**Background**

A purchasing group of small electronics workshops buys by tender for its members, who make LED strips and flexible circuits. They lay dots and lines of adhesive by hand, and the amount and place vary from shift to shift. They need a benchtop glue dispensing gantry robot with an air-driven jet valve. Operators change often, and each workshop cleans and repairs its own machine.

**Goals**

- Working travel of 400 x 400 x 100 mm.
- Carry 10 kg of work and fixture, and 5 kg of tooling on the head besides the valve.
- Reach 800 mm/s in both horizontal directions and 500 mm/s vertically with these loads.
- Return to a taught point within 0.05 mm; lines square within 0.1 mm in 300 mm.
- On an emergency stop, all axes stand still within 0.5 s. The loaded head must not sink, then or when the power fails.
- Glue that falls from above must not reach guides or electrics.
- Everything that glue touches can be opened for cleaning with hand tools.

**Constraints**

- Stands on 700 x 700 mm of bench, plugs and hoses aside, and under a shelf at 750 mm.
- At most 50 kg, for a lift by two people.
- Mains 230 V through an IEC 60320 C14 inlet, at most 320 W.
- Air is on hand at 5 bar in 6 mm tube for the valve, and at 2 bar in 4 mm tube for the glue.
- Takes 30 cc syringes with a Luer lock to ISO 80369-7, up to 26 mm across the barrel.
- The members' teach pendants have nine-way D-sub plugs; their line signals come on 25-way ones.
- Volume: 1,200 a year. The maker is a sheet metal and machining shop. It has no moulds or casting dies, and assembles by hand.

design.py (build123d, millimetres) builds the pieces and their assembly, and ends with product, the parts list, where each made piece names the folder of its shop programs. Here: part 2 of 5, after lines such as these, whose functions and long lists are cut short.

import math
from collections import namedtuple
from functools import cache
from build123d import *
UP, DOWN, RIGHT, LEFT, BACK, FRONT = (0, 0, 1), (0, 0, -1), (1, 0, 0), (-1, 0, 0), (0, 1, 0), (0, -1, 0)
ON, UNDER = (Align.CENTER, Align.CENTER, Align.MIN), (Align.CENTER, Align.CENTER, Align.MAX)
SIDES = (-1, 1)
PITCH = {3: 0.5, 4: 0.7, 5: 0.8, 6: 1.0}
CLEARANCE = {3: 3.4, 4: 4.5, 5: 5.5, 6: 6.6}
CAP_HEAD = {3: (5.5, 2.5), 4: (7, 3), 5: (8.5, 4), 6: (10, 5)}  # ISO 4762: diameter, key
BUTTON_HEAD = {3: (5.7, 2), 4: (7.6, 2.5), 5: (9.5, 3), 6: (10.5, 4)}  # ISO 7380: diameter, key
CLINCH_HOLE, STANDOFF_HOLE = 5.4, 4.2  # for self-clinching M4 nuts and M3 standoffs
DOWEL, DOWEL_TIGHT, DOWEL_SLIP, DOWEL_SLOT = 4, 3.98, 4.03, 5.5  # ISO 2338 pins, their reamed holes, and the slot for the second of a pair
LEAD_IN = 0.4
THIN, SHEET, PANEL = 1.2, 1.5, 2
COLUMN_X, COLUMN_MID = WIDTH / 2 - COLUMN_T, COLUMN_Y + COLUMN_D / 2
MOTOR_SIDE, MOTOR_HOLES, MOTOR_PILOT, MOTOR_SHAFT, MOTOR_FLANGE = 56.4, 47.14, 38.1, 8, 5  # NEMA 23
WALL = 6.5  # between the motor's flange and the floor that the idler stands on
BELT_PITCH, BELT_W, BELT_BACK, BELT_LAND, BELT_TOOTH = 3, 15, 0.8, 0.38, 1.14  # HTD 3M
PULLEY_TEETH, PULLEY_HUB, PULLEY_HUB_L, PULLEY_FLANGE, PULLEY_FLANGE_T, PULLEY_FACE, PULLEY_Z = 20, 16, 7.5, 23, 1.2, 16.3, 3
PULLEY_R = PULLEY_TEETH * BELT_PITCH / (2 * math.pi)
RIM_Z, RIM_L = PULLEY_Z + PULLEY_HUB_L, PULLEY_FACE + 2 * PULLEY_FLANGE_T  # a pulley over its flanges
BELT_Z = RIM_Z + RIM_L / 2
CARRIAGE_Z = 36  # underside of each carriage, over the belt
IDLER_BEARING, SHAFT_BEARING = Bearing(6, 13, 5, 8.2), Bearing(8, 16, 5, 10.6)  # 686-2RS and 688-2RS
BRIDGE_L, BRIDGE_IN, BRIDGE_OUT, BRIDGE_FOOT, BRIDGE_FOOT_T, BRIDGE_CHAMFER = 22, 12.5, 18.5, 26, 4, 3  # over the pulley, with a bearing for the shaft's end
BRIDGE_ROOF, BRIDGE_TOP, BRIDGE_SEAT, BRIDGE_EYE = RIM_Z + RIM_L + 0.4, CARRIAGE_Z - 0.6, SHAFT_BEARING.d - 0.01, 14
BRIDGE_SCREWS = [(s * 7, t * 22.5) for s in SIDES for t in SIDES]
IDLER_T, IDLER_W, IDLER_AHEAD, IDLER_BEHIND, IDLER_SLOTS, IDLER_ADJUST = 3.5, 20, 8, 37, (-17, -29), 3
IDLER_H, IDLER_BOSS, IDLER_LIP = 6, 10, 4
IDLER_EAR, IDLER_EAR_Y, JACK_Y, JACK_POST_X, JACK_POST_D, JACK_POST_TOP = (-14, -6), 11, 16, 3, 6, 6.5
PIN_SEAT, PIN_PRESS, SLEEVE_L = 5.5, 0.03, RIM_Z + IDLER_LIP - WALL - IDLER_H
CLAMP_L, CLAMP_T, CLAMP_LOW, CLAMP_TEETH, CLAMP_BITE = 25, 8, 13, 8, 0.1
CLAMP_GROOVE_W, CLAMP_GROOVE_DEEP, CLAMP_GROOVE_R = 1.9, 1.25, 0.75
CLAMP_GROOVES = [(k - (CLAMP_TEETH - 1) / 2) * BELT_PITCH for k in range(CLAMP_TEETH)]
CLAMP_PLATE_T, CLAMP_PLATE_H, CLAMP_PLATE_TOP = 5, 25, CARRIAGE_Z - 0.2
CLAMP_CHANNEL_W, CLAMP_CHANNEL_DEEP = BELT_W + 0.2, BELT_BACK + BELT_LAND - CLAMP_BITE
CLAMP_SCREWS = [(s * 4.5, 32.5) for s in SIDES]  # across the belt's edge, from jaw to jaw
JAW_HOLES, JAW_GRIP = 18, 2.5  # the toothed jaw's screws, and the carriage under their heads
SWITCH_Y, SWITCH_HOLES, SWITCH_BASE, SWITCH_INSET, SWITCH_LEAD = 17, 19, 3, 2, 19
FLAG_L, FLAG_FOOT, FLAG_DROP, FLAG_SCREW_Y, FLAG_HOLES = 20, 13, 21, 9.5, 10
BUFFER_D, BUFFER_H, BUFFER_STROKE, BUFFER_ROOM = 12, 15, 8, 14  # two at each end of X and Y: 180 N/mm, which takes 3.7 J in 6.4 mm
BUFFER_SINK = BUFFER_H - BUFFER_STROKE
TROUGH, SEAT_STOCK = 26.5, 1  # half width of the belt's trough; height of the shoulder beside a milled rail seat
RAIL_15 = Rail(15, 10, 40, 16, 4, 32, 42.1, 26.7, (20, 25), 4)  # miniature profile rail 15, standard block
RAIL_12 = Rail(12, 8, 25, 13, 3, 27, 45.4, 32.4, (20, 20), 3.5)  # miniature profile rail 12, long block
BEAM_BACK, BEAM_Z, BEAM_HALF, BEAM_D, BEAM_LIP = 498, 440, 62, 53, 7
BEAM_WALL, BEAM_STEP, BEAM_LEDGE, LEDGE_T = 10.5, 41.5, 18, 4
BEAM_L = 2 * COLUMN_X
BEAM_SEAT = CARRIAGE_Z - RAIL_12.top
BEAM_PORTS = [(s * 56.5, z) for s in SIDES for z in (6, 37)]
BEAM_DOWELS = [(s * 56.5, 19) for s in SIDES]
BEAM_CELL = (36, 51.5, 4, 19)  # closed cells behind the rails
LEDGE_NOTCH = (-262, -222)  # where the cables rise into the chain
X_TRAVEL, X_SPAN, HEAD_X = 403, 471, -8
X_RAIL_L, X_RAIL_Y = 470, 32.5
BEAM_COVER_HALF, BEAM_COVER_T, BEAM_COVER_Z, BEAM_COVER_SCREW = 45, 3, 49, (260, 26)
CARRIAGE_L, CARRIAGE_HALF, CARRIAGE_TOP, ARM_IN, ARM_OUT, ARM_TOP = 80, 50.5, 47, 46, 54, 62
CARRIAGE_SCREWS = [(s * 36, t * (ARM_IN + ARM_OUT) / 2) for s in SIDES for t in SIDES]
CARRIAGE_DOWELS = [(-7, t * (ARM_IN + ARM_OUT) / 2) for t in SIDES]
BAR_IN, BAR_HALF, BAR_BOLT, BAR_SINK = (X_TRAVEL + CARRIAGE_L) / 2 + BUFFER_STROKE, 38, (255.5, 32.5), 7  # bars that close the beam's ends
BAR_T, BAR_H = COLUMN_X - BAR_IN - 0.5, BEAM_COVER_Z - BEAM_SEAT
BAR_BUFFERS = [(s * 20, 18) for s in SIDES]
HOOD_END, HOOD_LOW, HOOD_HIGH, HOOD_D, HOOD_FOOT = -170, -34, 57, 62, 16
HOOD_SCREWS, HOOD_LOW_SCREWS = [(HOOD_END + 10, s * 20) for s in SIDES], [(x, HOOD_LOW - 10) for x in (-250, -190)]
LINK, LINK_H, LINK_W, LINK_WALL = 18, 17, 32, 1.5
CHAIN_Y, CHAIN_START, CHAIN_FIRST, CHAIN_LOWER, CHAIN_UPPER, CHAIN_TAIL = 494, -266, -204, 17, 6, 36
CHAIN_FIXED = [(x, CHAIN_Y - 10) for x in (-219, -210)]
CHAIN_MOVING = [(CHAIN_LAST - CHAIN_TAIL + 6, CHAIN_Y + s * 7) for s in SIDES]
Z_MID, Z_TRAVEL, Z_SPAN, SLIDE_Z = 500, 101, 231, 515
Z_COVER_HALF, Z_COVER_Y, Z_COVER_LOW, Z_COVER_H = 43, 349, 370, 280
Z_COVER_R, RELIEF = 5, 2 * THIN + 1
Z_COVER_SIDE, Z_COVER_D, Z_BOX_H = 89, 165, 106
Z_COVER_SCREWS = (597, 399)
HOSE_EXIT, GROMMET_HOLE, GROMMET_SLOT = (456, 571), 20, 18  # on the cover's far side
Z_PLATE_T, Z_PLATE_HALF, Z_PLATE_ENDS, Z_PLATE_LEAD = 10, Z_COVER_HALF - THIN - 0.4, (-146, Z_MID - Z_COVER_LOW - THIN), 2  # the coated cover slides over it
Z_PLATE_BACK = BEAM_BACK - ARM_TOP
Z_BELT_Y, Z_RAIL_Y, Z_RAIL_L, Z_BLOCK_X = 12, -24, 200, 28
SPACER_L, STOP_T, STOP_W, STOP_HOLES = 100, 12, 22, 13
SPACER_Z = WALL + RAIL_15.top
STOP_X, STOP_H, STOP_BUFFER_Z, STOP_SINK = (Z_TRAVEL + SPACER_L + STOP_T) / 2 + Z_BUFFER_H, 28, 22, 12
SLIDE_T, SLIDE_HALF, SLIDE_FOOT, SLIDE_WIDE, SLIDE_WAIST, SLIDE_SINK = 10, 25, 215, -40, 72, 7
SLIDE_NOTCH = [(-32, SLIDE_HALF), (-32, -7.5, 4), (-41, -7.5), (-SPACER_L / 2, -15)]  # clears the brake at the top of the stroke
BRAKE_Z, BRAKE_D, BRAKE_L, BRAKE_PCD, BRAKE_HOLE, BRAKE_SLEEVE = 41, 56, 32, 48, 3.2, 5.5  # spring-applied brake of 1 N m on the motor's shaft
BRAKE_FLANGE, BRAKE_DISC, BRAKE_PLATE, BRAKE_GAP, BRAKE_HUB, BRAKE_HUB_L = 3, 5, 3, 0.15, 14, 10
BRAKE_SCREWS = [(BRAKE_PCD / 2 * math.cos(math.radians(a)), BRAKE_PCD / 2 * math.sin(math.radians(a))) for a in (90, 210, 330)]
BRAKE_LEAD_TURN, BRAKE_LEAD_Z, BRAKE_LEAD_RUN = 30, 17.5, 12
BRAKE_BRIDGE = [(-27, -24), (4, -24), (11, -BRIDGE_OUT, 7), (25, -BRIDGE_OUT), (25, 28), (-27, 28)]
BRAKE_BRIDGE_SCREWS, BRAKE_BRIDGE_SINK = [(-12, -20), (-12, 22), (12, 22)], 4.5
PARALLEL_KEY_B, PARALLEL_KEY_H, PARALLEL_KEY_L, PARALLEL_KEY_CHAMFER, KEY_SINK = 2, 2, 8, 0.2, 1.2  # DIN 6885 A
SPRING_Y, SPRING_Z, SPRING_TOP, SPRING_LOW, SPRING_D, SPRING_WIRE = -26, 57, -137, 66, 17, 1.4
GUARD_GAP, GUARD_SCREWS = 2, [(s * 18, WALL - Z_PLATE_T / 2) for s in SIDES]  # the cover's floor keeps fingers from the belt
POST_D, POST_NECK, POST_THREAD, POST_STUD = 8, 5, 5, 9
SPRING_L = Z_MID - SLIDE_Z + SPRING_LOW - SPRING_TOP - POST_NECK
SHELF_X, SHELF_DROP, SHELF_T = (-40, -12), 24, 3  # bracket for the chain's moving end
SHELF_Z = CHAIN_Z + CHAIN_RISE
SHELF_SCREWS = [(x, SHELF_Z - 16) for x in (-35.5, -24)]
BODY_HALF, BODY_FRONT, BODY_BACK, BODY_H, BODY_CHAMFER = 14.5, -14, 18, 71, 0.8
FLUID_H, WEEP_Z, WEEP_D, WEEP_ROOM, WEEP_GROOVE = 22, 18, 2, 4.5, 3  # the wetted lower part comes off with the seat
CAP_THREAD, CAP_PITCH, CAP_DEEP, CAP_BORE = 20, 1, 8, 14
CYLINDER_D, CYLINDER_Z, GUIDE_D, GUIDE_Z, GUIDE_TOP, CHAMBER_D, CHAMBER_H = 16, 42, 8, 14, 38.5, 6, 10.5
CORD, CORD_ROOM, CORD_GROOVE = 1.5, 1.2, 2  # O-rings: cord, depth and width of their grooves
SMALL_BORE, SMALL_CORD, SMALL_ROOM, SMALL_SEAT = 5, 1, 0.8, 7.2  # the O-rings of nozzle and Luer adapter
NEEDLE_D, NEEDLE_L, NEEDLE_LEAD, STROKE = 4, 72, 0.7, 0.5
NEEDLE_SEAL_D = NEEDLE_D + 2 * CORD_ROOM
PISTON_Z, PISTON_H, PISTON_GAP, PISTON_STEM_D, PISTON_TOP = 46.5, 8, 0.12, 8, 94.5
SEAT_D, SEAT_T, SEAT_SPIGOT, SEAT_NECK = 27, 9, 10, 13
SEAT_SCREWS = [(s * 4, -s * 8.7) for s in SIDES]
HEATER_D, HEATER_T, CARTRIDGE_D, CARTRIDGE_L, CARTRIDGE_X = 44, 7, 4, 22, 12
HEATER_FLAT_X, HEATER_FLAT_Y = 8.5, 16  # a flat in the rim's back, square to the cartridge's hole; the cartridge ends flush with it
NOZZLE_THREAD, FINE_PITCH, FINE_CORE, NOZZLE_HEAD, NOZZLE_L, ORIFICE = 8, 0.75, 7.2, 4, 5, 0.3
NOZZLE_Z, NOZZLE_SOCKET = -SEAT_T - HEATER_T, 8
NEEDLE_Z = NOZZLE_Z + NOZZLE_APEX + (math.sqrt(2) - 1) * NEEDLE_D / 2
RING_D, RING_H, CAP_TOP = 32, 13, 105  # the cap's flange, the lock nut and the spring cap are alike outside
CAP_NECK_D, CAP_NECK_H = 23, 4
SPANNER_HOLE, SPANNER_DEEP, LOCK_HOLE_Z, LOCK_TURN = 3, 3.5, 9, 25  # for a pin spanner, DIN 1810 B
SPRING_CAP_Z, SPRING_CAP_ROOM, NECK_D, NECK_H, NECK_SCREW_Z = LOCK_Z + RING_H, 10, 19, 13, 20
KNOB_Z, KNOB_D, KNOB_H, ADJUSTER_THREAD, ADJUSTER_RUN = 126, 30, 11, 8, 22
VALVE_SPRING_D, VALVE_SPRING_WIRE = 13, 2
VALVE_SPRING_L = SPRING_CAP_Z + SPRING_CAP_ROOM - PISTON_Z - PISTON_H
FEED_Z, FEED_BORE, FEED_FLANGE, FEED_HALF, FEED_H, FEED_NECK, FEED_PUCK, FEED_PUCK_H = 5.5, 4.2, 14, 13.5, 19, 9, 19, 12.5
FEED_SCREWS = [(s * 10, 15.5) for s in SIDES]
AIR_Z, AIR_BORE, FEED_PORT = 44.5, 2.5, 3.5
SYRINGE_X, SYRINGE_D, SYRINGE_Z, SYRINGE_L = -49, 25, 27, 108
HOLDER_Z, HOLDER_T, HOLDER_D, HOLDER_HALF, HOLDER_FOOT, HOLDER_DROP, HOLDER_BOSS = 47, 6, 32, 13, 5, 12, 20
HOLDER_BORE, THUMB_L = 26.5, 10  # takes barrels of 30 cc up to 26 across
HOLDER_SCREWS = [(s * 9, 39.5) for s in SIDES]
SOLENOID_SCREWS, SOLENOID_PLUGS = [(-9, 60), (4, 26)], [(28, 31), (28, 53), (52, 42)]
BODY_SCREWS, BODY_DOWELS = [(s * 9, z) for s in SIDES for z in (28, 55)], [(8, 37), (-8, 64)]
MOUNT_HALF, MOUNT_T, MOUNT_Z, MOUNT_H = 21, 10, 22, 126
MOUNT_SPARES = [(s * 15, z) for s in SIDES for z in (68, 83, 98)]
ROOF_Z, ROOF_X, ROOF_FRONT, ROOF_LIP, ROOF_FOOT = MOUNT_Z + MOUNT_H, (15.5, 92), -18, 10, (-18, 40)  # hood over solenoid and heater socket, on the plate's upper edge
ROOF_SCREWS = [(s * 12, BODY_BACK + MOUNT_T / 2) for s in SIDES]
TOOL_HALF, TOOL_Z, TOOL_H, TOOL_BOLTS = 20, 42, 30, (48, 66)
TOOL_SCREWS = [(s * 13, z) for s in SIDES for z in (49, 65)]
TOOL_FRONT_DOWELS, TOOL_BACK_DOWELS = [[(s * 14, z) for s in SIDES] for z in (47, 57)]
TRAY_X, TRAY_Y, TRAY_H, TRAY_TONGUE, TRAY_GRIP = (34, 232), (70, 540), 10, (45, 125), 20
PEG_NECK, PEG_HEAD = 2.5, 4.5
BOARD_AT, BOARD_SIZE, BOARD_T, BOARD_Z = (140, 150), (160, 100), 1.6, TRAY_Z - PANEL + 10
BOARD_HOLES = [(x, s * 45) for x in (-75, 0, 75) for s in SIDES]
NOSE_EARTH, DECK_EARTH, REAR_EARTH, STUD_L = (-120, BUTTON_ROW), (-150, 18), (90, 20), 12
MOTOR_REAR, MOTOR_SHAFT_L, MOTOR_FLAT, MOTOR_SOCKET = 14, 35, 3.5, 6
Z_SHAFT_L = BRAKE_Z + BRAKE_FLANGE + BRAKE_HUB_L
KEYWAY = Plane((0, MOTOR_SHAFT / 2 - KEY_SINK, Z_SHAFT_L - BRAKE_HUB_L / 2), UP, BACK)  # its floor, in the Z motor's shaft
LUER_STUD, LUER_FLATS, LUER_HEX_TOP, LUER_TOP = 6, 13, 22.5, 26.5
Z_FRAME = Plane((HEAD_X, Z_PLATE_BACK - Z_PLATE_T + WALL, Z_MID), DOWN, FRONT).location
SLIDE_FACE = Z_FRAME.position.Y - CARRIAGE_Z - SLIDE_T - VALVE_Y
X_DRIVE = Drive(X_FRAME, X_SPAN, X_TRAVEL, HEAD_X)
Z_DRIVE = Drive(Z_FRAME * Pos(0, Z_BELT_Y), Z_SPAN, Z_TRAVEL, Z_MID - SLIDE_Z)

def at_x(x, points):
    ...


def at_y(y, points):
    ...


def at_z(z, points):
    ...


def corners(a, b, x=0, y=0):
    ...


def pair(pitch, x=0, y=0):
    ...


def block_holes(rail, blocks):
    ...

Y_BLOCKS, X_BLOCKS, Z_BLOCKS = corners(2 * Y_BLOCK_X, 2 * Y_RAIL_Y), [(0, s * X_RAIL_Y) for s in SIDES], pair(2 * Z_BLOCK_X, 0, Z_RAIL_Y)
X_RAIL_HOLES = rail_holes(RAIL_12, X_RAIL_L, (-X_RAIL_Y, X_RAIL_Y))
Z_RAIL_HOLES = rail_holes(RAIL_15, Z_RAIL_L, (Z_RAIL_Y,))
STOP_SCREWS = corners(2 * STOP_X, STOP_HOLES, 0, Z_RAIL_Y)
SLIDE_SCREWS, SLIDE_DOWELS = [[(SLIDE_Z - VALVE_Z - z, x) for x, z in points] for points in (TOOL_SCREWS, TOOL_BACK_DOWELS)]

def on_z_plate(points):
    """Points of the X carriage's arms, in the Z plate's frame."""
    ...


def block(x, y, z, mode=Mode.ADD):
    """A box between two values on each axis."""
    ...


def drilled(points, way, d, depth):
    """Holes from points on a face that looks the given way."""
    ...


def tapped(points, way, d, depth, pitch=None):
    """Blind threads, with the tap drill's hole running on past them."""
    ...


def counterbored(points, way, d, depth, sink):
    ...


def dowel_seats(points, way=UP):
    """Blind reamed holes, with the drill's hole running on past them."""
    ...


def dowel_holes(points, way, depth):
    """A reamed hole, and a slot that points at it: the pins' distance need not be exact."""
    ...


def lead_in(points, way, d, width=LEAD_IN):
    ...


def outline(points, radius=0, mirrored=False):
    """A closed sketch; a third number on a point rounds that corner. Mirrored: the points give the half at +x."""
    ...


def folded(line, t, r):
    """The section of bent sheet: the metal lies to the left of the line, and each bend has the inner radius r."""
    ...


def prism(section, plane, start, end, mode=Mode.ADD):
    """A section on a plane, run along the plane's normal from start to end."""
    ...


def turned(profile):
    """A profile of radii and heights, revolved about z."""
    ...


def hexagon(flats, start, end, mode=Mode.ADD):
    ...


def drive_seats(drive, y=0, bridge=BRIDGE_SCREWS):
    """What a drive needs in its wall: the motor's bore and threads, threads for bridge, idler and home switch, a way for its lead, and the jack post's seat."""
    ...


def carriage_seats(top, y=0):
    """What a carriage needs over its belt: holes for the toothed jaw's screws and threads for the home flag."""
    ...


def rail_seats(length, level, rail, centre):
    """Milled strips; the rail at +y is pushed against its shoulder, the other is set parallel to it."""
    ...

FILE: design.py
# X axis

def beam_section():
    """Open to the front, with a ledge for the chain at the top rear and four screw ports."""
    seat, thick, lip = BEAM_SEAT + SEAT_STOCK, BEAM_HALF - BEAM_WALL, BEAM_HALF - BEAM_LIP
    half = [(BEAM_HALF, BEAM_D - 2, 0), (BEAM_HALF - 2, BEAM_D, 0), (lip, BEAM_D), (lip, BEAM_STEP), (thick, BEAM_STEP), (thick, seat), (TROUGH, seat, 0), (TROUGH, WALL)]
    ledge = [(-BEAM_HALF, 0), (BEAM_HALF - LEDGE_T, 0), (BEAM_HALF - LEDGE_T, -BEAM_LEDGE), (BEAM_HALF, -BEAM_LEDGE)]
    y0, y1, z0, z1 = BEAM_CELL
    with BuildSketch() as section:
        add(outline([*ledge, *half, *[(-p[0], *p[1:]) for p in half[::-1]]], 0.5))
        with Locations(*[(s * (y0 + y1) / 2, (z0 + z1) / 2) for s in SIDES]):
            RectangleRounded(y1 - y0, z1 - z0, 1.5, mode=Mode.SUBTRACT)
        with Locations(*BEAM_PORTS):
            Circle((5 - PITCH[5]) / 2, mode=Mode.SUBTRACT)
    return section.sketch


def make_beam():
    with BuildPart() as beam:
        prism(beam_section(), Plane.YZ, -BEAM_L / 2, BEAM_L / 2)
        rail_seats(BEAM_L, BEAM_SEAT, RAIL_12, X_RAIL_Y)
        drive_seats(X_DRIVE)
        tapped(at_z(BEAM_SEAT, X_RAIL_HOLES), UP, 3, 6)
        tapped(at_z(BEAM_SEAT, corners(2 * BAR_BOLT[0], 2 * BAR_BOLT[1])), UP, 4, 8)
        drilled(at_z(0, HOOD_SCREWS + HOOD_LOW_SCREWS), DOWN, 3, WALL)
        for way in (LEFT, RIGHT):
            drilled(at_x(way[0] * BEAM_L / 2, BEAM_PORTS), way, 5, 15)
            drilled(at_x(way[0] * BEAM_L / 2, BEAM_DOWELS), way, DOWEL_TIGHT, 8)
        drilled([(HEAD_X + x, -BEAM_HALF, z) for x, z in CLAMP_SCREWS], FRONT, CLEARANCE[6], BEAM_WALL)  # a driver's way to the belt clamp
        tapped([(x, BEAM_HALF, BEAM_BACK - y) for x, y in CHAIN_FIXED], BACK, 3, 5.5)
        block(LEDGE_NOTCH, (BEAM_HALF - LEDGE_T - 1, BEAM_HALF), (-BEAM_LEDGE, -1), Mode.SUBTRACT)
    return beam.part


def make_beam_bar():
    """Stands on the rail seats at one end of the beam, and carries the cover and two buffers. Its inner face lies on x = 0."""
    with BuildPart() as bar:
        block((0, BAR_T), (-BAR_HALF, BAR_HALF), (0, BAR_H))
        counterbored([(BAR_BOLT[0] - BAR_IN, s * BAR_BOLT[1], BAR_H) for s in SIDES], UP, 4, BAR_H, BAR_SINK)
        tapped([(BEAM_COVER_SCREW[0] - BAR_IN, s * BEAM_COVER_SCREW[1], BAR_H) for s in SIDES], UP, 3, 7)
        drilled(at_x(0, BAR_BUFFERS), LEFT, BUFFER_ROOM, BUFFER_SINK)
        drilled(at_x(0, BAR_BUFFERS), LEFT, 4, BAR_T)
    return bar.part


def make_beam_cover():
    with BuildPart() as cover:
        with BuildSketch():
            RectangleRounded(BEAM_L - 0.5, 2 * BEAM_COVER_HALF, 1)
        extrude(amount=BEAM_COVER_T)
        drilled(at_z(BEAM_COVER_T, corners(2 * BEAM_COVER_SCREW[0], 2 * BEAM_COVER_SCREW[1])), UP, CLEARANCE[3], BEAM_COVER_T)
    return cover.part


def carriage_section(stock=0):
    half = [(CARRIAGE_HALF, CARRIAGE_Z - stock, 0), (CARRIAGE_HALF, BEAM_STEP + 1), (ARM_OUT, BEAM_STEP + 1), (ARM_OUT, ARM_TOP + stock, 0), (ARM_IN, ARM_TOP + stock, 0), (ARM_IN, CARRIAGE_TOP, 0.4)]
    return outline(half, 0.5, mirrored=True)


def make_x_carriage():
    """Its two arms reach out through the slots above and below the beam's cover."""
    with BuildPart() as carriage:
        prism(carriage_section(), Plane.YZ, -CARRIAGE_L / 2, CARRIAGE_L / 2)
        counterbored(at_z(CARRIAGE_TOP, block_holes(RAIL_12, X_BLOCKS)), UP, 3, CARRIAGE_TOP - CARRIAGE_Z, 4)
        carriage_seats(CARRIAGE_TOP)
        tapped(at_z(ARM_TOP, CARRIAGE_SCREWS), UP, 4, 9)
        dowel_seats(at_z(ARM_TOP, CARRIAGE_DOWELS))
    return carriage.part


def make_motor_hood():
    with BuildPart() as hood:
        sides = [(HOOD_LOW - HOOD_FOOT, -THIN), (HOOD_LOW, -THIN), (HOOD_LOW, -HOOD_D), (HOOD_HIGH, -HOOD_D), (HOOD_HIGH, -BEAM_LEDGE)]
        prism(folded(sides, THIN, THIN), Plane.YZ, 0.5 - COLUMN_X, HOOD_END - RELIEF)
        end = [(HOOD_END - 2 * RELIEF, -HOOD_D), (HOOD_END, -HOOD_D), (HOOD_END, -THIN), (HOOD_END + HOOD_FOOT, -THIN)]
        prism(folded(end, THIN, THIN), Plane.XZ, RELIEF - HOOD_HIGH, -HOOD_LOW - RELIEF)
        with BuildSketch(Plane.XY.offset(-HOOD_D)):
            with Locations((-X_SPAN / 2, 0)):
                with GridLocations(9, 0, 5, 1):
                    SlotOverall(40, 4, rotation=90)
        extrude(amount=THIN, mode=Mode.SUBTRACT)
        drilled(at_z(0, HOOD_SCREWS + HOOD_LOW_SCREWS), UP, CLEARANCE[3], THIN)
    return hood.part


# Pieces of the belt drives

def bridge_room(top):
    """The pulley's tunnel, and in its roof the seat of the shaft's outer bearing."""
    block((-MOTOR_SIDE, MOTOR_SIDE), (-BRIDGE_IN, BRIDGE_IN), (WALL, BRIDGE_ROOF), Mode.SUBTRACT)
    drilled([(0, 0, top)], UP, BRIDGE_EYE, top - BRIDGE_ROOF)
    drilled([(0, 0, BRIDGE_ROOF)], DOWN, BRIDGE_SEAT, SHAFT_BEARING.w)
    lead_in([(0, 0, BRIDGE_ROOF)], DOWN, BRIDGE_SEAT)


def make_bearing_bridge():
    """Its bearing takes two thirds of the belt's pull off the motor; the shaft centres it before the screws are tightened."""
    foot = WALL + BRIDGE_FOOT_T
    half = [(BRIDGE_FOOT, WALL), (BRIDGE_FOOT, foot), (BRIDGE_OUT, foot), (BRIDGE_OUT, BRIDGE_TOP - BRIDGE_CHAMFER), (BRIDGE_OUT - BRIDGE_CHAMFER, BRIDGE_TOP)]
    with BuildPart() as bridge:
        prism(outline(half, mirrored=True), Plane.YZ, -BRIDGE_L / 2, BRIDGE_L / 2)
        bridge_room(BRIDGE_TOP)
        drilled(at_z(foot, BRIDGE_SCREWS), UP, CLEARANCE[3], BRIDGE_FOOT_T)
    return bridge.part


def make_brake_bridge():
    """The Z motor's bridge, which also carries the brake."""
    with BuildPart() as bridge:
        prism(outline(BRAKE_BRIDGE, 2), Plane.XY, WALL, BRAKE_Z)
        bridge_room(BRAKE_Z)
        counterbored(at_z(BRAKE_Z, BRAKE_BRIDGE_SCREWS), UP, 3, BRAKE_Z - WALL, BRAKE_BRIDGE_SINK)
        tapped(at_z(BRAKE_Z, BRAKE_SCREWS), UP, 3, 9)
    return bridge.part


def make_idler_block():
    """Slides on two slots, under the belt. The jack screw draws its ear toward the post, and the belt tight; its head faces the open trough."""
    half, ear, (near, far) = IDLER_W / 2, JACK_Y + 4, IDLER_EAR
    with BuildPart() as idler:
        with BuildSketch():
            add(outline([(-IDLER_BEHIND, -half), (IDLER_AHEAD, -half), (IDLER_AHEAD, half), (far, half, 3.5), (far, ear, 1), (near, ear, 1), (near, half, 3.5), (-IDLER_BEHIND, half)], 2))
            with Locations(*[(x, 0) for x in IDLER_SLOTS]):
                SlotCenterToCenter(IDLER_ADJUST, CLEARANCE[4], mode=Mode.SUBTRACT)
        extrude(amount=IDLER_H)
        block((-IDLER_BEHIND, IDLER_AHEAD), (-half, IDLER_EAR_Y), (IDLER_T, IDLER_H), Mode.SUBTRACT)
        Cylinder(IDLER_BOSS / 2, IDLER_H, align=ON)
        drilled([(0, 0, IDLER_H)], UP, PIN_SEAT, IDLER_H)
        lead_in([(0, 0, IDLER_H)], UP, PIN_SEAT, 0.3)
        drilled([(near, JACK_Y, IDLER_H / 2)], LEFT, CLEARANCE[3], far - near)
    return idler.part


def make_jack_post():
    """Stands in the wall, where the jack screw keeps it; its origin is level with the floor."""
    r = (JACK_POST_D - 0.05) / 2
    with BuildPart() as post:
        turned([(0, -WALL), (r - LEAD_IN, -WALL), (r, LEAD_IN - WALL), (r, JACK_POST_TOP), (0, JACK_POST_TOP)])
        drilled([(-JACK_POST_D / 2, 0, IDLER_H / 2)], LEFT, 3, JACK_POST_D)
    return post.part


def make_idler_pin():
    seat, journal, long = (PIN_SEAT + PIN_PRESS) / 2, (IDLER_BEARING.bore - 0.01) / 2, SLEEVE_L + 2 * IDLER_BEARING.w
    with BuildPart() as pin:
        turned([(0, 0.2 - IDLER_H), (seat - 0.2, 0.2 - IDLER_H), (seat, 0.7 - IDLER_H), (seat, 0), (journal, 0.8), (journal, long), (3.9, long), (3.9, long + 2), (0, long + 2)])
    return pin.part


def make_plain_jaw():
    """Two screws draw it onto the toothed jaw. Its channel holds the belt at both edges, and squeezes it by the bite."""
    with BuildPart() as jaw:
        block((-CLAMP_L / 2, CLAMP_L / 2), (-CLAMP_PLATE_T, 0), (CLAMP_PLATE_TOP - CLAMP_PLATE_H, CLAMP_PLATE_TOP))
        block((-CLAMP_L / 2, CLAMP_L / 2), (-CLAMP_CHANNEL_DEEP, 0), (BELT_Z - CLAMP_CHANNEL_W / 2, BELT_Z + CLAMP_CHANNEL_W / 2), Mode.SUBTRACT)
        drilled(at_y(0, CLAMP_SCREWS), BACK, CLEARANCE[3], CLAMP_PLATE_T)
    return jaw.part


def make_toothed_jaw():
    """Takes eight teeth of the belt, and is screwed under the carriage."""
    with BuildPart() as jaw:
        block((-CLAMP_L / 2, CLAMP_L / 2), (0, CLAMP_T), (CLAMP_LOW, CARRIAGE_Z))
        with BuildSketch():
            with Locations(*[(x, 0) for x in CLAMP_GROOVES]):
                RectangleRounded(CLAMP_GROOVE_W, 2 * CLAMP_GROOVE_DEEP, CLAMP_GROOVE_R)
        extrude(amount=CARRIAGE_Z, mode=Mode.SUBTRACT)
        tapped(at_z(CARRIAGE_Z, pair(JAW_HOLES, 0, CLAMP_T / 2)), UP, 3, 7.5)
        drilled(at_y(CLAMP_T, CLAMP_SCREWS), BACK, 3, CLAMP_T)
    return jaw.part


def make_home_flag():
    blade = SWITCH_Y + THIN / 2
    with BuildPart() as flag:
        prism(folded([(blade, -FLAG_DROP), (blade, 0), (blade - FLAG_FOOT, 0)], THIN, THIN), Plane.YZ, -FLAG_L / 2, FLAG_L / 2)
        drilled(at_z(0, pair(FLAG_HOLES, 0, FLAG_SCREW_Y)), UP, CLEARANCE[3], THIN)
    return flag.part


# Z axis

Z_SHELF_HOLES = [(Z_MID - z, x) for x, z in SHELF_SCREWS]
BRAKE_LEAD_HOLE = Vector(-Z_SPAN / 2, Z_BELT_Y, WALL) + Vector(BRAKE_D / 2 + BRAKE_LEAD_RUN, 0).rotate(Axis.Z, BRAKE_LEAD_TURN)


def make_z_plate():
    (top, low), half, back = Z_PLATE_ENDS, Z_PLATE_HALF, WALL - Z_PLATE_T
    recess_x, recess_y = (MOTOR_SIDE - Z_SPAN) / 2 + 1, Z_BELT_Y - MOTOR_SIDE / 2 - 1
    with BuildPart() as plate:
        block((top, low), (-half, half), (back, WALL))
        chamfer(plate.edges().filter_by(Axis.Z).group_by(Axis.X)[0], Z_PLATE_LEAD)
        prism(outline([(top, recess_y), (recess_x, recess_y, 7), (recess_x, half), (top, half)]), Plane.XY, back, 0, Mode.SUBTRACT)
        drive_seats(Z_DRIVE, Z_BELT_Y, BRAKE_BRIDGE_SCREWS)
        drilled([BRAKE_LEAD_HOLE], UP, CLEARANCE[5], Z_PLATE_T)
        drilled(at_z(WALL, Z_RAIL_HOLES + STOP_SCREWS[2:] + Z_SHELF_HOLES), UP, 3, Z_PLATE_T)
        tapped(at_z(WALL, STOP_SCREWS[:2]), UP, 3, 4.8)
        drilled([(SPRING_TOP, SPRING_Y, WALL)], UP, POST_THREAD, Z_PLATE_T)
        counterbored(at_z(WALL, on_z_plate(CARRIAGE_SCREWS)), UP, 4, Z_PLATE_T, 5)
        dowel_holes(at_z(WALL, on_z_plate(CARRIAGE_DOWELS)), UP, Z_PLATE_T)
        for way in (FRONT, BACK):
            tapped([(Z_MID - z, way[1] * half, WALL / 2) for z in Z_COVER_SCREWS], way, 3, 6)
        tapped(at_x(low, GUARD_SCREWS), RIGHT, 3, 6)
    return plate.part


def make_z_guard():
    """Closes the Z cover below, round the slide."""
    low, front = Z_PLATE_ENDS[1], Z_FRAME.position.Y - Z_COVER_Y - (Z_COVER_HALF - Z_PLATE_HALF)
    with BuildPart() as guard:
        with BuildSketch(Plane.YZ.offset(low)):
            add(outline([(Z_PLATE_HALF, WALL - Z_PLATE_T, 1), (Z_PLATE_HALF, front, 4)], mirrored=True))
            with Locations((0, CARRIAGE_Z + SLIDE_T / 2)):
                RectangleRounded(2 * (SLIDE_HALF + GUARD_GAP), SLIDE_T + 2 * GUARD_GAP, GUARD_GAP, mode=Mode.SUBTRACT)
        extrude(amount=THIN, dir=RIGHT)
        drilled(at_x(low, GUARD_SCREWS), LEFT, CLEARANCE[3], THIN)
    return guard.part


def make_z_stop():
    with BuildPart() as stop:
        Box(STOP_T, STOP_W, STOP_H, align=ON)
        counterbored([(0, s * STOP_HOLES / 2, STOP_H) for s in SIDES], UP, 3, STOP_H, STOP_SINK)
        drilled([(STOP_T / 2, 0, STOP_BUFFER_Z)], RIGHT, 4, STOP_T)
    return stop.part


def make_z_spacer():
    with BuildPart() as spacer:
        Box(SPACER_L, RAIL_15.block_w, CARRIAGE_Z - SPACER_Z, align=ON)
        drilled(at_z(0, block_holes(RAIL_15, pair(2 * Z_BLOCK_X))), DOWN, CLEARANCE[3], CARRIAGE_Z - SPACER_Z)
    return spacer.part


def make_z_slide():
    top, head = CARRIAGE_Z + SLIDE_T, -SPACER_L / 2
    with BuildPart() as slide:
        points = [(head, SLIDE_WIDE), (SLIDE_WAIST, SLIDE_WIDE), (SLIDE_WAIST, -SLIDE_HALF, 8), (SLIDE_FOOT, -SLIDE_HALF), (SLIDE_FOOT, SLIDE_HALF), *SLIDE_NOTCH]
        prism(outline(points, 2), Plane.XY, CARRIAGE_Z, top)
        counterbored(at_z(top, block_holes(RAIL_15, Z_BLOCKS)), UP, 3, SLIDE_T, SLIDE_SINK)
        carriage_seats(top, Z_BELT_Y)
        drilled([(SPRING_LOW, SPRING_Y, top)], UP, POST_THREAD, SLIDE_T)
        drilled(at_z(top, SLIDE_SCREWS), UP, CLEARANCE[5], SLIDE_T)
        dowel_holes(at_z(top, SLIDE_DOWELS), UP, SLIDE_T)
        drilled([(Z_SPAN / 2 + x - Z_DRIVE.pose, Z_BELT_Y, top) for x in IDLER_SLOTS], UP, CLEARANCE[6], SLIDE_T)  # a driver's way to the idler's screws
    return slide.part


def spring_post(groove):
    """A hexagon post with a stud, and a groove at the given height for the spring's hook."""
    neck, top, thread, root = POST_NECK / 2, groove + 4, POST_THREAD / 2, POST_THREAD / 2 - 0.6
    with BuildPart() as post:
        hexagon(POST_D, 0, top)
        with Locations((0, 0, groove)):
            Cylinder(POST_D, 3, mode=Mode.SUBTRACT)
        turned([(0, -POST_STUD), (root, -POST_STUD), (thread, 0.6 - POST_STUD), (thread, -1.5), (root, -1.5), (root, 0), (neck, 0), (neck, top), (0, top)])
    return post.part


def make_upper_post():
    return spring_post(SPRING_Z - WALL)


def make_lower_post():
    return spring_post(SPRING_Z - CARRIAGE_Z - SLIDE_T)


def coil(d, wire, length):
    with BuildPart() as spring:
        turned([(d / 2 - wire, 0), (d / 2, 0), (d / 2, length), (d / 2 - wire, length)])
    return spring.part


def make_balance_spring():
    return coil(SPRING_D, SPRING_WIRE, SPRING_L)


def make_chain_bracket():
    """Its origin lies on the Z plate's back, level with the chain's underside."""
    with BuildPart() as bracket:
        prism(folded([(CHAIN_Y + LINK_W / 2 - Z_PLATE_BACK, 0), (0, 0), (0, -SHELF_DROP)], SHELF_T, SHELF_T), Plane.YZ, *SHELF_X)
        drilled([(x, SHELF_T, z - SHELF_Z) for x, z in SHELF_SCREWS], BACK, CLEARANCE[3], SHELF_T)
        drilled([(x - HEAD_X, y - Z_PLATE_BACK, 0) for x, y in CHAIN_MOVING], UP, 3, SHELF_T)
    return bracket.part


Z_COVER_HOLES = [(Z_FRAME.position.Y - WALL / 2 - Z_COVER_Y, z - Z_COVER_LOW) for z in Z_COVER_SCREWS]


def make_z_cover():
    """Its right leg is short, so that a gooseneck punch reaches the second fold; behind it the lid closes that side."""
    half, deep, high = Z_COVER_HALF, Z_COVER_D - THIN, Z_COVER_H - THIN
    with BuildPart() as cover:
        prism(folded([(-half, deep), (-half, 0), (half, 0), (half, Z_COVER_SIDE)], THIN, Z_COVER_R - THIN), Plane.XY, 0, high)
        block((-half, half), (Z_COVER_SIDE, deep), (0, Z_COVER_H - Z_BOX_H), Mode.SUBTRACT)
        chamfer(cover.edges().filter_by(Axis.X).group_by(Axis.Y)[-1].group_by(Axis.Z)[-1], THIN)
        drilled(at_x(half, Z_COVER_HOLES), RIGHT, CLEARANCE[3], 2 * half)
    return cover.part


def make_z_cover_lid():
    """Top, back and right side of the rear box. The grommet's hole is open below, so that the cover lifts off with hoses and leads in place."""
    half, low, top = Z_COVER_HALF, Z_COVER_H - Z_BOX_H, Z_COVER_H
    exit_y, exit_z = HOSE_EXIT[0] - Z_COVER_Y, HOSE_EXIT[1] - Z_COVER_LOW
    with BuildPart() as lid:
        prism(folded([(Z_COVER_D, low), (Z_COVER_D, top), (0, top)], THIN, THIN), Plane.YZ, -half, half - RELIEF)
        prism(folded([(half, low), (half, top), (0, top)], THIN, THIN), Plane.XZ, RELIEF - Z_COVER_D, -Z_COVER_SIDE)
        block((0, half), (0, Z_COVER_SIDE - 1.5), (top - THIN, top))
        fillet(lid.edges().filter_by(Axis.Z).group_by(Axis.Y)[0], Z_COVER_R)
        with BuildSketch(Plane.XZ.offset(-Z_COVER_D)):  # the motor's air
            with Locations((0, top - 40)):
                with GridLocations(9, 0, 7, 1):
                    SlotOverall(40, 4, rotation=90)
        extrude(amount=THIN, mode=Mode.SUBTRACT)
        side = (half - THIN, half)
        block(side, (exit_y, Z_COVER_D), (low, SHELF_Z + LINK_H + 3.5 - Z_COVER_LOW), Mode.SUBTRACT)  # the chain comes in
        block(side, (exit_y - GROMMET_SLOT / 2, exit_y + GROMMET_SLOT / 2), (low, exit_z), Mode.SUBTRACT)
        drilled([(half, exit_y, exit_z)], RIGHT, GROMMET_HOLE, THIN)
    return lid.part


# Jet valve

def make_tool_block():
    front = BODY_BACK + MOUNT_T
    with BuildPart() as tool:
        block((-TOOL_HALF, TOOL_HALF), (front, SLIDE_FACE), (TOOL_Z, TOOL_Z + TOOL_H))
        counterbored([(0, SLIDE_FACE, z) for z in TOOL_BOLTS], BACK, 5, SLIDE_FACE - front, SLIDE_FACE - front - 26)
        tapped(at_y(SLIDE_FACE, TOOL_SCREWS), BACK, 5, 12)
        dowel_seats(at_y(front, TOOL_FRONT_DOWELS), FRONT)
        dowel_seats(at_y(SLIDE_FACE, TOOL_BACK_DOWELS), BACK)
    return tool.part


def make_valve_plate():
    back = BODY_BACK + MOUNT_T
    with BuildPart() as plate:
        prism(outline([(MOUNT_HALF, MOUNT_Z), (MOUNT_HALF, MOUNT_Z + MOUNT_H)], 2, mirrored=True), Plane.XZ, -back, -BODY_BACK)
        counterbored(at_y(back, BODY_SCREWS), BACK, 4, MOUNT_T, 4.5)
        drilled([(0, back, z) for z in TOOL_BOLTS], BACK, 5, MOUNT_T)
        drilled(at_y(back, MOUNT_SPARES), BACK, 4, MOUNT_T)
        tapped(at_z(ROOF_Z, ROOF_SCREWS), UP, 3, 6)
        for dowels in (BODY_DOWELS, TOOL_FRONT_DOWELS):
            dowel_holes(at_y(back, dowels), BACK, MOUNT_T)
    return plate.part


def make_valve_hood():
    """Keeps falling glue off solenoid and heater socket. It ends short of the stroke knob, which stays free to turn and to come out."""
    back, top = BODY_BACK, ROOF_Z + SHEET
    with BuildPart() as hood:
        prism(folded([(back, top), (ROOF_FRONT, top), (ROOF_FRONT, top - ROOF_LIP)], SHEET, SHEET), Plane.YZ, *ROOF_X)
        block(ROOF_FOOT, (back, back + MOUNT_T), (ROOF_Z, top))
        drilled(at_z(top, ROOF_SCREWS), UP, CLEARANCE[3], SHEET)
    return hood.part


def body_block(low, high):
    with BuildPart() as bar:
        block((-BODY_HALF, BODY_HALF), (BODY_FRONT, BODY_BACK), (low, high))
        chamfer(bar.edges().filter_by(Axis.Z), BODY_CHAMFER)
    return bar.part


def guide_seat(way, depth):
    """From the joint between the two bodies: the guide's seat, and behind it the open pocket of a needle seal."""
    joint = [(0, 0, FLUID_H)]
    for d, deep in ((GUIDE_D, depth - 1), (GUIDE_D - 0.2, depth), (NEEDLE_SEAL_D, depth + CORD_GROOVE)):
        drilled(joint, way, d, deep)
    lead_in(joint, way, GUIDE_D)

def make_valve_body():
    """The air cylinder; no glue reaches it."""
    top = [(0, 0, BODY_H)]
    with BuildPart() as body:
        add(body_block(FLUID_H, BODY_H))
        tapped(top, UP, CAP_THREAD, CAP_DEEP, CAP_PITCH)
        for d, floor in ((CYLINDER_D, CYLINDER_Z + 1), (CYLINDER_D - 0.5, CYLINDER_Z), (NEEDLE_D + 0.2, GUIDE_TOP)):
            drilled(top, UP, d, BODY_H - floor)
        lead_in([(0, 0, BODY_H - CAP_DEEP - 2.5 * CAP_PITCH)], UP, CYLINDER_D, 0.8)
        guide_seat(DOWN, GUIDE_TOP - FLUID_H)
        tapped(at_z(FLUID_H, SEAT_SCREWS), DOWN, 3, 8)
        tapped(at_x(-BODY_HALF, HOLDER_SCREWS), LEFT, 3, 7)
        drilled([(BODY_HALF, 0, AIR_Z)], RIGHT, AIR_BORE, BODY_HALF - 6)
        drilled([(BODY_HALF, 0, AIR_Z)], RIGHT, 4 + 2 * CORD, CORD_ROOM)
        tapped(at_x(BODY_HALF, SOLENOID_SCREWS), RIGHT, 3, 6)
        tapped(at_y(BODY_BACK, BODY_SCREWS), BACK, 4, 7.5)
        dowel_seats(at_y(BODY_BACK, BODY_DOWELS), BACK)
    return body.part


def make_fluid_body():
    """The seat's two screws hold it under the valve body. Off, it can be soaked, and the glue seal lies open in its top."""
    bottom = [(0, 0, 0)]
    with BuildPart() as body:
        add(body_block(0, FLUID_H))
        guide_seat(UP, FLUID_H - GUIDE_Z)
        for d, deep in ((SEAT_SPIGOT + 0.1, 1 + CORD_ROOM), (CHAMBER_D, CHAMBER_H), (NEEDLE_D + 0.2, GUIDE_Z)):
            drilled(bottom, DOWN, d, deep)
        drilled(at_z(0, SEAT_SCREWS), DOWN, CLEARANCE[3], FLUID_H)
        drilled([(-BODY_HALF, 0, FEED_Z)], LEFT, FEED_PORT, BODY_HALF - 1.5)
        tapped(at_x(-BODY_HALF, FEED_SCREWS), LEFT, 3, 7)
        drilled([(0, BODY_FRONT, WEEP_Z)], FRONT, WEEP_D, -BODY_FRONT - 3)
    return body.part


def make_needle_guide():
    """Loose between the two bodies, which it centres; its ends shut both seals in. What passes either seal leaves by its cross hole and the weep hole."""
    bore, room, out, top = (NEEDLE_D + 0.03) / 2, WEEP_ROOM / 2, (GUIDE_D - 0.03) / 2, GUIDE_TOP - 0.1
    low, high = WEEP_Z - WEEP_GROOVE / 2, WEEP_Z + WEEP_GROOVE / 2
    with BuildPart() as guide:
        turned([(room, GUIDE_Z), (out - 0.2, GUIDE_Z), (out - 0.2, GUIDE_Z + 1.2), (out, GUIDE_Z + 1.6), (out, low), (out - 0.7, low), (out - 0.7, high), (out, high),
                (out, top - 1.6), (out - 0.2, top - 1.2), (out - 0.2, top), (bore, top), (bore, high), (room, high)])
        drilled([(0, -out, WEEP_Z)], FRONT, WEEP_D, out)
    return guide.part


def make_needle():
    r = NEEDLE_D / 2
    with BuildPart() as needle:
        Cylinder(r, NEEDLE_L - r, align=ON)
        chamfer(needle.edges().group_by(Axis.Z)[-1], NEEDLE_LEAD)
        Sphere(r)
    return needle.part


def make_piston():
    """The needle is pressed home on the floor of its hole, which takes the blow of each shot. Only the seal touches the cylinder: the gap is several times the guide's play."""
    out, root, stem, hole = CYLINDER_D / 2 - PISTON_GAP, CYLINDER_D / 2 - CORD_ROOM, PISTON_STEM_D / 2, (NEEDLE_D - 0.03) / 2
    low, high, top, deep = (PISTON_H - CORD_GROOVE) / 2, (PISTON_H + CORD_GROOVE) / 2, PISTON_TOP - PISTON_Z, NEEDLE_Z + NEEDLE_L - PISTON_Z
    with BuildPart() as piston:
        turned([(hole + 0.3, 0), (out - LEAD_IN, 0), (out, LEAD_IN), (out, low), (root, low), (root, high), (out, high), (out, PISTON_H), (stem, PISTON_H), (stem, top - LEAD_IN), (stem - LEAD_IN, top),
                (0, top), (0, deep), (1.9, deep), (1.9, deep - 0.5), (hole, deep - 0.5), (hole, 0.3)])
    return piston.part


def make_valve_spring():
    return coil(VALVE_SPRING_D, VALVE_SPRING_WIRE, VALVE_SPRING_L)


def make_valve_cap():
    thread, root, rim, bore, low, top = CAP_THREAD / 2, CAP_THREAD / 2 - 0.8, RING_D / 2, CAP_BORE / 2, 1 - CAP_DEEP, CAP_TOP - BODY_H
    with BuildPart() as cap:
        turned([(bore, low), (root, low), (thread, low + 0.8), (thread, -2), (root, -2), (root, 0), (CAP_NECK_D / 2, 0), (CAP_NECK_D / 2, CAP_NECK_H),
                (rim - 1, CAP_NECK_H), (rim, CAP_NECK_H + 1), (rim, RING_H - 1), (rim - 1, RING_H),
                (root, RING_H), (root, RING_H + 2), (thread, RING_H + 2), (thread, top - 0.8), (root, top), (bore, top)])
        drilled([(0, -rim, (CAP_NECK_H + RING_H) / 2)], FRONT, SPANNER_HOLE, rim - bore + 1)  # vents the spring's room, and takes the pin spanner
    return cap.part


def spanner_holes(z):
    for way in (FRONT, RIGHT, BACK, LEFT):
        drilled([Vector(way) * RING_D / 2 + (0, 0, z)], way, SPANNER_HOLE, SPANNER_DEEP)


def make_lock_nut():
    thread, rim = CAP_THREAD / 2, RING_D / 2
    with BuildPart() as nut:
        turned([(thread, 0), (rim - 1, 0), (rim, 1), (rim, RING_H - 1), (rim - 1, RING_H), (thread, RING_H)])
        spanner_holes(LOCK_HOLE_Z)
    return nut.part


def make_spring_cap():
    """Its last five turns load the spring; the lock nut jams it."""
    thread, core, rim, neck, top = CAP_THREAD / 2, (CAP_THREAD - CAP_PITCH) / 2, RING_D / 2, NECK_D / 2, RING_H + NECK_H
    with BuildPart() as cap:
        turned([(thread, 0), (rim - 1, 0), (rim, 1), (rim, RING_H - 1), (rim - 1, RING_H), (neck, RING_H), (neck, top - LEAD_IN), (neck - LEAD_IN, top),
                (ADJUSTER_THREAD / 2, top), (ADJUSTER_THREAD / 2, SPRING_CAP_ROOM), (core, SPRING_CAP_ROOM), (core, CAP_DEEP), (thread, CAP_DEEP)])
        spanner_holes(RING_H / 2)
        drilled([(0, -neck, NECK_SCREW_Z)], FRONT, 3, neck - 2)  # a set screw locks the adjuster
    return cap.part


def make_stroke_knob():
    """Its tip stops the piston after one stroke."""
    thread, root, rim, tip = ADJUSTER_THREAD / 2, ADJUSTER_THREAD / 2 - 0.6, KNOB_D / 2, PISTON_TOP + STROKE - KNOB_Z
    with BuildPart() as knob:
        turned([(0, tip), (root - LEAD_IN, tip), (root, tip + LEAD_IN), (root, -ADJUSTER_RUN), (thread, 0.6 - ADJUSTER_RUN), (thread, -2), (root, -2), (root, 0),
                (rim - 1, 0), (rim, 1), (rim, KNOB_H - 1), (rim - 1, KNOB_H), (0, KNOB_H)])
    return knob.part


def make_valve_seat():
    bore, spigot, rim, neck = SMALL_BORE / 2, SEAT_SPIGOT / 2, SEAT_D / 2, (SEAT_NECK - 0.05) / 2
    with BuildPart() as seat:
        turned([(bore, 1), (spigot - 0.3, 1), (spigot, 0.7), (spigot, 0), (rim, 0), (rim, LEAD_IN - SEAT_T), (rim - LEAD_IN, -SEAT_T), (neck, -SEAT_T), (neck, NOZZLE_Z + LEAD_IN), (neck - LEAD_IN, NOZZLE_Z), (bore, NOZZLE_Z)])
        drilled([(0, 0, NOZZLE_Z)], DOWN, FINE_CORE, NOZZLE_SOCKET)
        drilled([(0, 0, NOZZLE_Z)], DOWN, NOZZLE_THREAD, NOZZLE_L + 1)
        counterbored(at_z(-SEAT_T, SEAT_SCREWS), DOWN, 3, SEAT_T, 3)
    return seat.part


HEATER_SCREW_WAY = (-math.sqrt(0.5), -math.sqrt(0.5), 0)


def make_heater_block():
    bore, rim, middle = SEAT_NECK / 2, HEATER_D / 2, HEATER_T / 2
    with BuildPart() as heater:
        turned([(bore, 0), (rim - 1, 0), (rim, 1), (rim, HEATER_T - 1), (rim - 1, HEATER_T), (bore + LEAD_IN, HEATER_T), (bore, HEATER_T - LEAD_IN)])
        drilled([Vector(HEATER_SCREW_WAY) * rim + (0, 0, middle)], HEATER_SCREW_WAY, 4, rim - bore + 1)
        block((HEATER_FLAT_X, rim), (HEATER_FLAT_Y, rim), (0, HEATER_T), Mode.SUBTRACT)
        drilled([(CARTRIDGE_X, HEATER_FLAT_Y, middle)], BACK, CARTRIDGE_D + 0.1, CARTRIDGE_L + 0.5)
    return heater.part


def make_feed_block():
    """Leads the glue from the syringe's Luer fitting into the body."""
    flange, port = -BODY_HALF - FEED_FLANGE, [(SYRINGE_X, 0, FEED_PUCK_H)]
    with BuildPart() as feed:
        with BuildSketch() as plan:
            with Locations((SYRINGE_X, 0)):
                Circle(FEED_PUCK / 2)
                Rectangle(flange - SYRINGE_X, FEED_NECK, align=(Align.MIN, Align.CENTER))
            with Locations((flange, 0)):
                Rectangle(FEED_FLANGE, 2 * FEED_HALF, align=(Align.MIN, Align.CENTER))
            fillet([v for v in plan.vertices() if abs(abs(v.Y) - FEED_NECK / 2) < 1e-6], 3.5)
        extrude(amount=FEED_PUCK_H)
        block((flange, -BODY_HALF), (-FEED_HALF, FEED_HALF), (0, FEED_H))
        drilled([(-BODY_HALF, 0, FEED_Z)], RIGHT, FEED_BORE, -SYRINGE_X - BODY_HALF - 2)
        drilled([(-BODY_HALF, 0, FEED_Z)], RIGHT, 5 + 2 * CORD, CORD_ROOM)
        drilled(at_x(-BODY_HALF, FEED_SCREWS), RIGHT, CLEARANCE[3], FEED_FLANGE)
        drilled(port, UP, 5 - PITCH[5], FEED_PUCK_H - FEED_Z + 2)
        drilled(port, UP, 5, LUER_STUD + 1.5 * PITCH[5])
        drilled(port, UP, SMALL_SEAT, SMALL_ROOM)
    return feed.part


def make_syringe_holder():
    foot, top = -BODY_HALF - HOLDER_FOOT, HOLDER_Z + HOLDER_T
    with BuildPart() as holder:
        with BuildSketch(Plane.XY.offset(HOLDER_Z)) as plan:
            with Locations((SYRINGE_X, 0)):
                Circle(HOLDER_D / 2)
                Rectangle(-BODY_HALF - SYRINGE_X, 2 * HOLDER_HALF, align=(Align.MIN, Align.CENTER))
                Rectangle(HOLDER_BOSS, 9, align=(Align.MAX, Align.CENTER))
            fillet([v for v in plan.vertices() if SYRINGE_X - HOLDER_BOSS < v.X < foot], 3.5)
        extrude(amount=HOLDER_T)
        drilled([(SYRINGE_X, 0, top)], UP, HOLDER_BORE, HOLDER_T)
        block((foot, -BODY_HALF), (-HOLDER_HALF, HOLDER_HALF), (HOLDER_Z - HOLDER_DROP, top))
        drilled(at_x(-BODY_HALF, HOLDER_SCREWS), RIGHT, CLEARANCE[3], HOLDER_FOOT)
        drilled([(SYRINGE_X - HOLDER_BOSS, 0, top - HOLDER_T / 2)], LEFT, 3, HOLDER_BOSS - 11)
    return holder.part


def make_motion_board():
    with BuildPart() as board:
        with BuildSketch():
            Rectangle(*BOARD_SIZE)
        extrude(amount=BOARD_T)
        drilled(at_z(BOARD_T, BOARD_HOLES), UP, 3.2, BOARD_T)
    return board.part


# Standard fasteners

@cache
def cap_screw(d, length):
    head, key = CAP_HEAD[d]
    with BuildPart() as screw:
        turned([(0, -length), (0.38 * d, -length), (d / 2, 0.12 * d - length), (d / 2, 0), (head / 2, 0), (head / 2, 0.9 * d), (head / 2 - 0.1 * d, d), (0, d)])
        hexagon(key, 0.45 * d, d, Mode.SUBTRACT)
    return screw.part


@cache
def button_screw(d, length):
    (head, key), high = BUTTON_HEAD[d], 0.55 * d
    with BuildPart() as screw:
        with BuildSketch(Plane.XZ):
            with BuildLine():
                Polyline((0.35 * d, high), (0, high), (0, -length), (0.4 * d, -length), (d / 2, 0.1 * d - length), (d / 2, 0), (head / 2, 0), (head / 2, 0.15 * high))
                RadiusArc((head / 2, 0.15 * high), (0.35 * d, high), -0.6 * head)
            make_face()
        revolve(axis=Axis.Z)
        hexagon(key, 0.35 * high, high, Mode.SUBTRACT)
    return screw.part


def sunk_screw(d, length):
    with BuildPart() as screw:
        turned([(0, -length), (d / 2, -length), (d / 2, -0.62 * d), (1.12 * d, 0), (0, 0)])
        hexagon(BUTTON_HEAD[d][1], -0.4 * d, 0, Mode.SUBTRACT)
    return screw.part


def set_screw(d, length):
    with BuildPart() as screw:
        turned([(0, -length), (0.38 * d, -length), (d / 2, 0.12 * d - length), (d / 2, 0), (0, 0)])
        hexagon(d / 2, -0.5 * d, 0, Mode.SUBTRACT)
    return screw.part


def hex_nut(d, flats, high):
    with BuildPart() as nut:
        hexagon(flats, 0, high)
        Hole(d / 2)
    return nut.part


def ring(bore, outside, high):
    with BuildPart() as sleeve:
        turned([(bore / 2, 0), (outside / 2, 0), (outside / 2, high), (bore / 2, high)])
    return sleeve.part


def dowel(length):
    with BuildPart() as pin:
        Cylinder(DOWEL / 2, length, align=ON)
        chamfer(pin.edges().filter_by(GeomType.CIRCLE), LEAD_IN)
    return pin.part


def o_ring(bore, cord=CORD):
    with BuildPart() as seal:
        Torus((bore + cord) / 2, cord / 2)
    return seal.part


def make_clinch_nut():
    with BuildPart() as nut:
        turned([(2, -0.9), (CLINCH_HOLE / 2, -0.9), (CLINCH_HOLE / 2, 0), (3.95, 0), (3.95, 2), (2, 2)])
    return nut.part


def make_tray_peg():
    """Self-clinching, for a slot in sheet."""
    low, high = TRAY_H, TRAY_H + PANEL + 0.2
    with BuildPart() as peg:
        turned([(0, 0), (CLINCH_HOLE / 2, 0), (CLINCH_HOLE / 2, low), (PEG_NECK / 2, low), (PEG_NECK / 2, high), (PEG_HEAD / 2, high), (PEG_HEAD / 2, high + 1, 0.4), (0, high + 1)])
    return peg.part


def make_thumb_screw():
    with BuildPart() as screw:
        turned([(0, -THUMB_L), (1.2, -THUMB_L), (1.5, 0.3 - THUMB_L), (1.5, 0), (4, 0, 0.4), (4, 3, 0.4), (0, 3)])
    return screw.part


def make_parallel_key_key():
    with BuildPart() as key:
        with BuildSketch():
            SlotOverall(PARALLEL_KEY_L, PARALLEL_KEY_B)
        extrude(amount=PARALLEL_KEY_H)
        chamfer(key.faces().sort_by(Axis.Z)[0].edges() + key.faces().sort_by(Axis.Z)[-1].edges(), PARALLEL_KEY_CHAMFER)
    return key.part


def bearing_rings(bearing):
    return ring(bearing.bore, bearing.ring, bearing.w), ring(bearing.ring + 0.4, bearing.d, bearing.w)


def make_earth_stud():
    with BuildPart() as stud:
        turned([(0, 0), (2, 0), (2, STUD_L - 0.5), (1.5, STUD_L), (0, STUD_L)])
    return stud.part


def make_weld_stud():
    """ISO 13918, type PT."""
    with BuildPart() as stud:
        turned([(0, 0), (2.75, 0), (2.75, 0.75), (2.5, 1), (1.77, 1), (1.77, 2), (2, 2), (2, STUD_L - 0.4), (1.6, STUD_L), (0, STUD_L)])
    return stud.part


def make_knob_screw():
    with BuildPart() as screw:
        turned([(0, 1.5), (0.7, 1.5), (0.7, 0.7), (1.2, 0.7), (1.5, 1), (1.5, 4.7), (1.2, 5), (0, 5)])
        hexagon(1.5, 3.2, 5, Mode.SUBTRACT)
    return screw.part


def make_brass_tip():
    with BuildPart() as tip:
        Cylinder(0.7, 1.5, align=ON)
    return tip.part


# Bought parts of the drives

def motor_stack(low, top):
    """A length of the motor's body, with room in its corners for the screws."""
    with BuildPart() as stack:
        block((-MOTOR_SIDE / 2, MOTOR_SIDE / 2), (-MOTOR_SIDE / 2, MOTOR_SIDE / 2), (low, top))
        with BuildSketch(Plane.XY.offset(low)):
            with PolarLocations(MOTOR_HOLES / math.sqrt(2) + 10, 4, 45):
                SlotCenterToCenter(20, 9.6)
        extrude(amount=top - low, mode=Mode.SUBTRACT)
    return stack.part


def make_motor_caps(length):
    """The rear cap carries a keyed socket, at -y."""
    with BuildPart() as caps:
        Box(MOTOR_SIDE, MOTOR_SIDE, MOTOR_FLANGE, align=UNDER)
        chamfer(caps.edges().filter_by(Axis.Z), 4)
        Cylinder(MOTOR_PILOT / 2, 1.6, align=ON)
        drilled([(0, 0, 1.6)], UP, MOTOR_SHAFT + 0.2, MOTOR_FLANGE + 0.6)
        drilled(at_z(0, corners(MOTOR_HOLES, MOTOR_HOLES)), UP, 5.1, MOTOR_FLANGE)
        add(motor_stack(-length, MOTOR_REAR - length))
        block((-8, 8), (-MOTOR_SIDE / 2 - MOTOR_SOCKET, -MOTOR_SIDE / 2), (3 - length, MOTOR_REAR - 3 - length))
    return caps.part


def make_motor_stator(length):
    return motor_stack(MOTOR_REAR - length, -MOTOR_FLANGE)


def make_motor_shaft(length):
    """Its flat lies under the pulley's hub."""
    r, low = MOTOR_SHAFT / 2, 1.2 - MOTOR_FLANGE
    with BuildPart() as shaft:
        turned([(0, low), (r, low), (r, length - 0.5), (r - 0.5, length), (0, length)])
        block((-r, r), (MOTOR_FLAT, r), (PULLEY_Z, RIM_Z), Mode.SUBTRACT)
    return shaft.part


def make_z_motor_shaft():
    with BuildPart() as shaft:
        add(make_motor_shaft(Z_SHAFT_L))
        with BuildSketch(KEYWAY):
            SlotOverall(PARALLEL_KEY_L, PARALLEL_KEY_B)
        extrude(amount=KEY_SINK, mode=Mode.SUBTRACT)
    return shaft.part


PULLEY_SCREW_Z = PULLEY_Z + PULLEY_HUB_L / 2


def pulley_rim():
    """Twenty teeth between two flanges."""
    tips, rim, low, high = PULLEY_R - BELT_LAND, PULLEY_FLANGE / 2, RIM_Z + PULLEY_FLANGE_T, RIM_Z + RIM_L - PULLEY_FLANGE_T
    with BuildPart() as wheel:
        turned([(0, RIM_Z), (rim, RIM_Z), (rim, low), (tips, low), (tips, high), (rim, high), (rim, RIM_Z + RIM_L), (0, RIM_Z + RIM_L)])
        with BuildSketch(Plane.XY.offset(low)):
            with PolarLocations(tips + 0.7, PULLEY_TEETH):
                SlotOverall(4, 2)
        extrude(amount=PULLEY_FACE, mode=Mode.SUBTRACT)
    return wheel.part


def make_pulley():
    hub = PULLEY_HUB / 2
    with BuildPart() as pulley:
        add(pulley_rim())
        turned([(0, PULLEY_Z), (hub, PULLEY_Z), (hub, RIM_Z), (0, RIM_Z)])
        Hole(MOTOR_SHAFT / 2)
        for way in (RIGHT, BACK):
            drilled([(hub * way[0], hub * way[1], PULLEY_SCREW_Z)], way, 4, hub - 2)
    return pulley.part


def make_idler_pulley():
    top = [(0, 0, RIM_Z + RIM_L)]
    with BuildPart() as pulley:
        add(pulley_rim())
        drilled(top, UP, IDLER_BEARING.d - 2, RIM_L)
        drilled(top, UP, IDLER_BEARING.d - 0.01, RIM_L - IDLER_LIP)
        lead_in(top, UP, IDLER_BEARING.d - 0.01)
    return pulley.part


def make_brake_body():
    """Steel flange and coil, with three sleeves between them."""
    r, coil_z = BRAKE_D / 2, BRAKE_FLANGE + BRAKE_DISC + BRAKE_PLATE + BRAKE_GAP
    with BuildPart() as body:
        Cylinder(r, BRAKE_FLANGE, align=ON)
        turned([(0, coil_z), (r, coil_z), (r, BRAKE_L - 0.5), (r - 0.5, BRAKE_L), (17, BRAKE_L), (17, BRAKE_L - 0.8), (0, BRAKE_L - 0.8)])
        with Locations(*BRAKE_SCREWS):
            Cylinder(BRAKE_SLEEVE / 2, coil_z, align=ON)
        drilled([(0, 0, BRAKE_L)], UP, BRAKE_HUB + 1, BRAKE_L)
        drilled(at_z(BRAKE_L, BRAKE_SCREWS), UP, BRAKE_HOLE, BRAKE_L)
    return body.part


def make_brake_plate():
    """Springs press it on the disc; the coil draws it back."""
    low = BRAKE_FLANGE + BRAKE_DISC
    with BuildPart() as plate:
        turned([(BRAKE_HUB / 2 + 0.5, low), (BRAKE_D / 2 - 0.5, low), (BRAKE_D / 2 - 0.5, low + BRAKE_PLATE), (BRAKE_HUB / 2 + 0.5, low + BRAKE_PLATE)])
        drilled(at_z(low, BRAKE_SCREWS), DOWN, BRAKE_SLEEVE + 0.4, BRAKE_PLATE)
    return plate.part
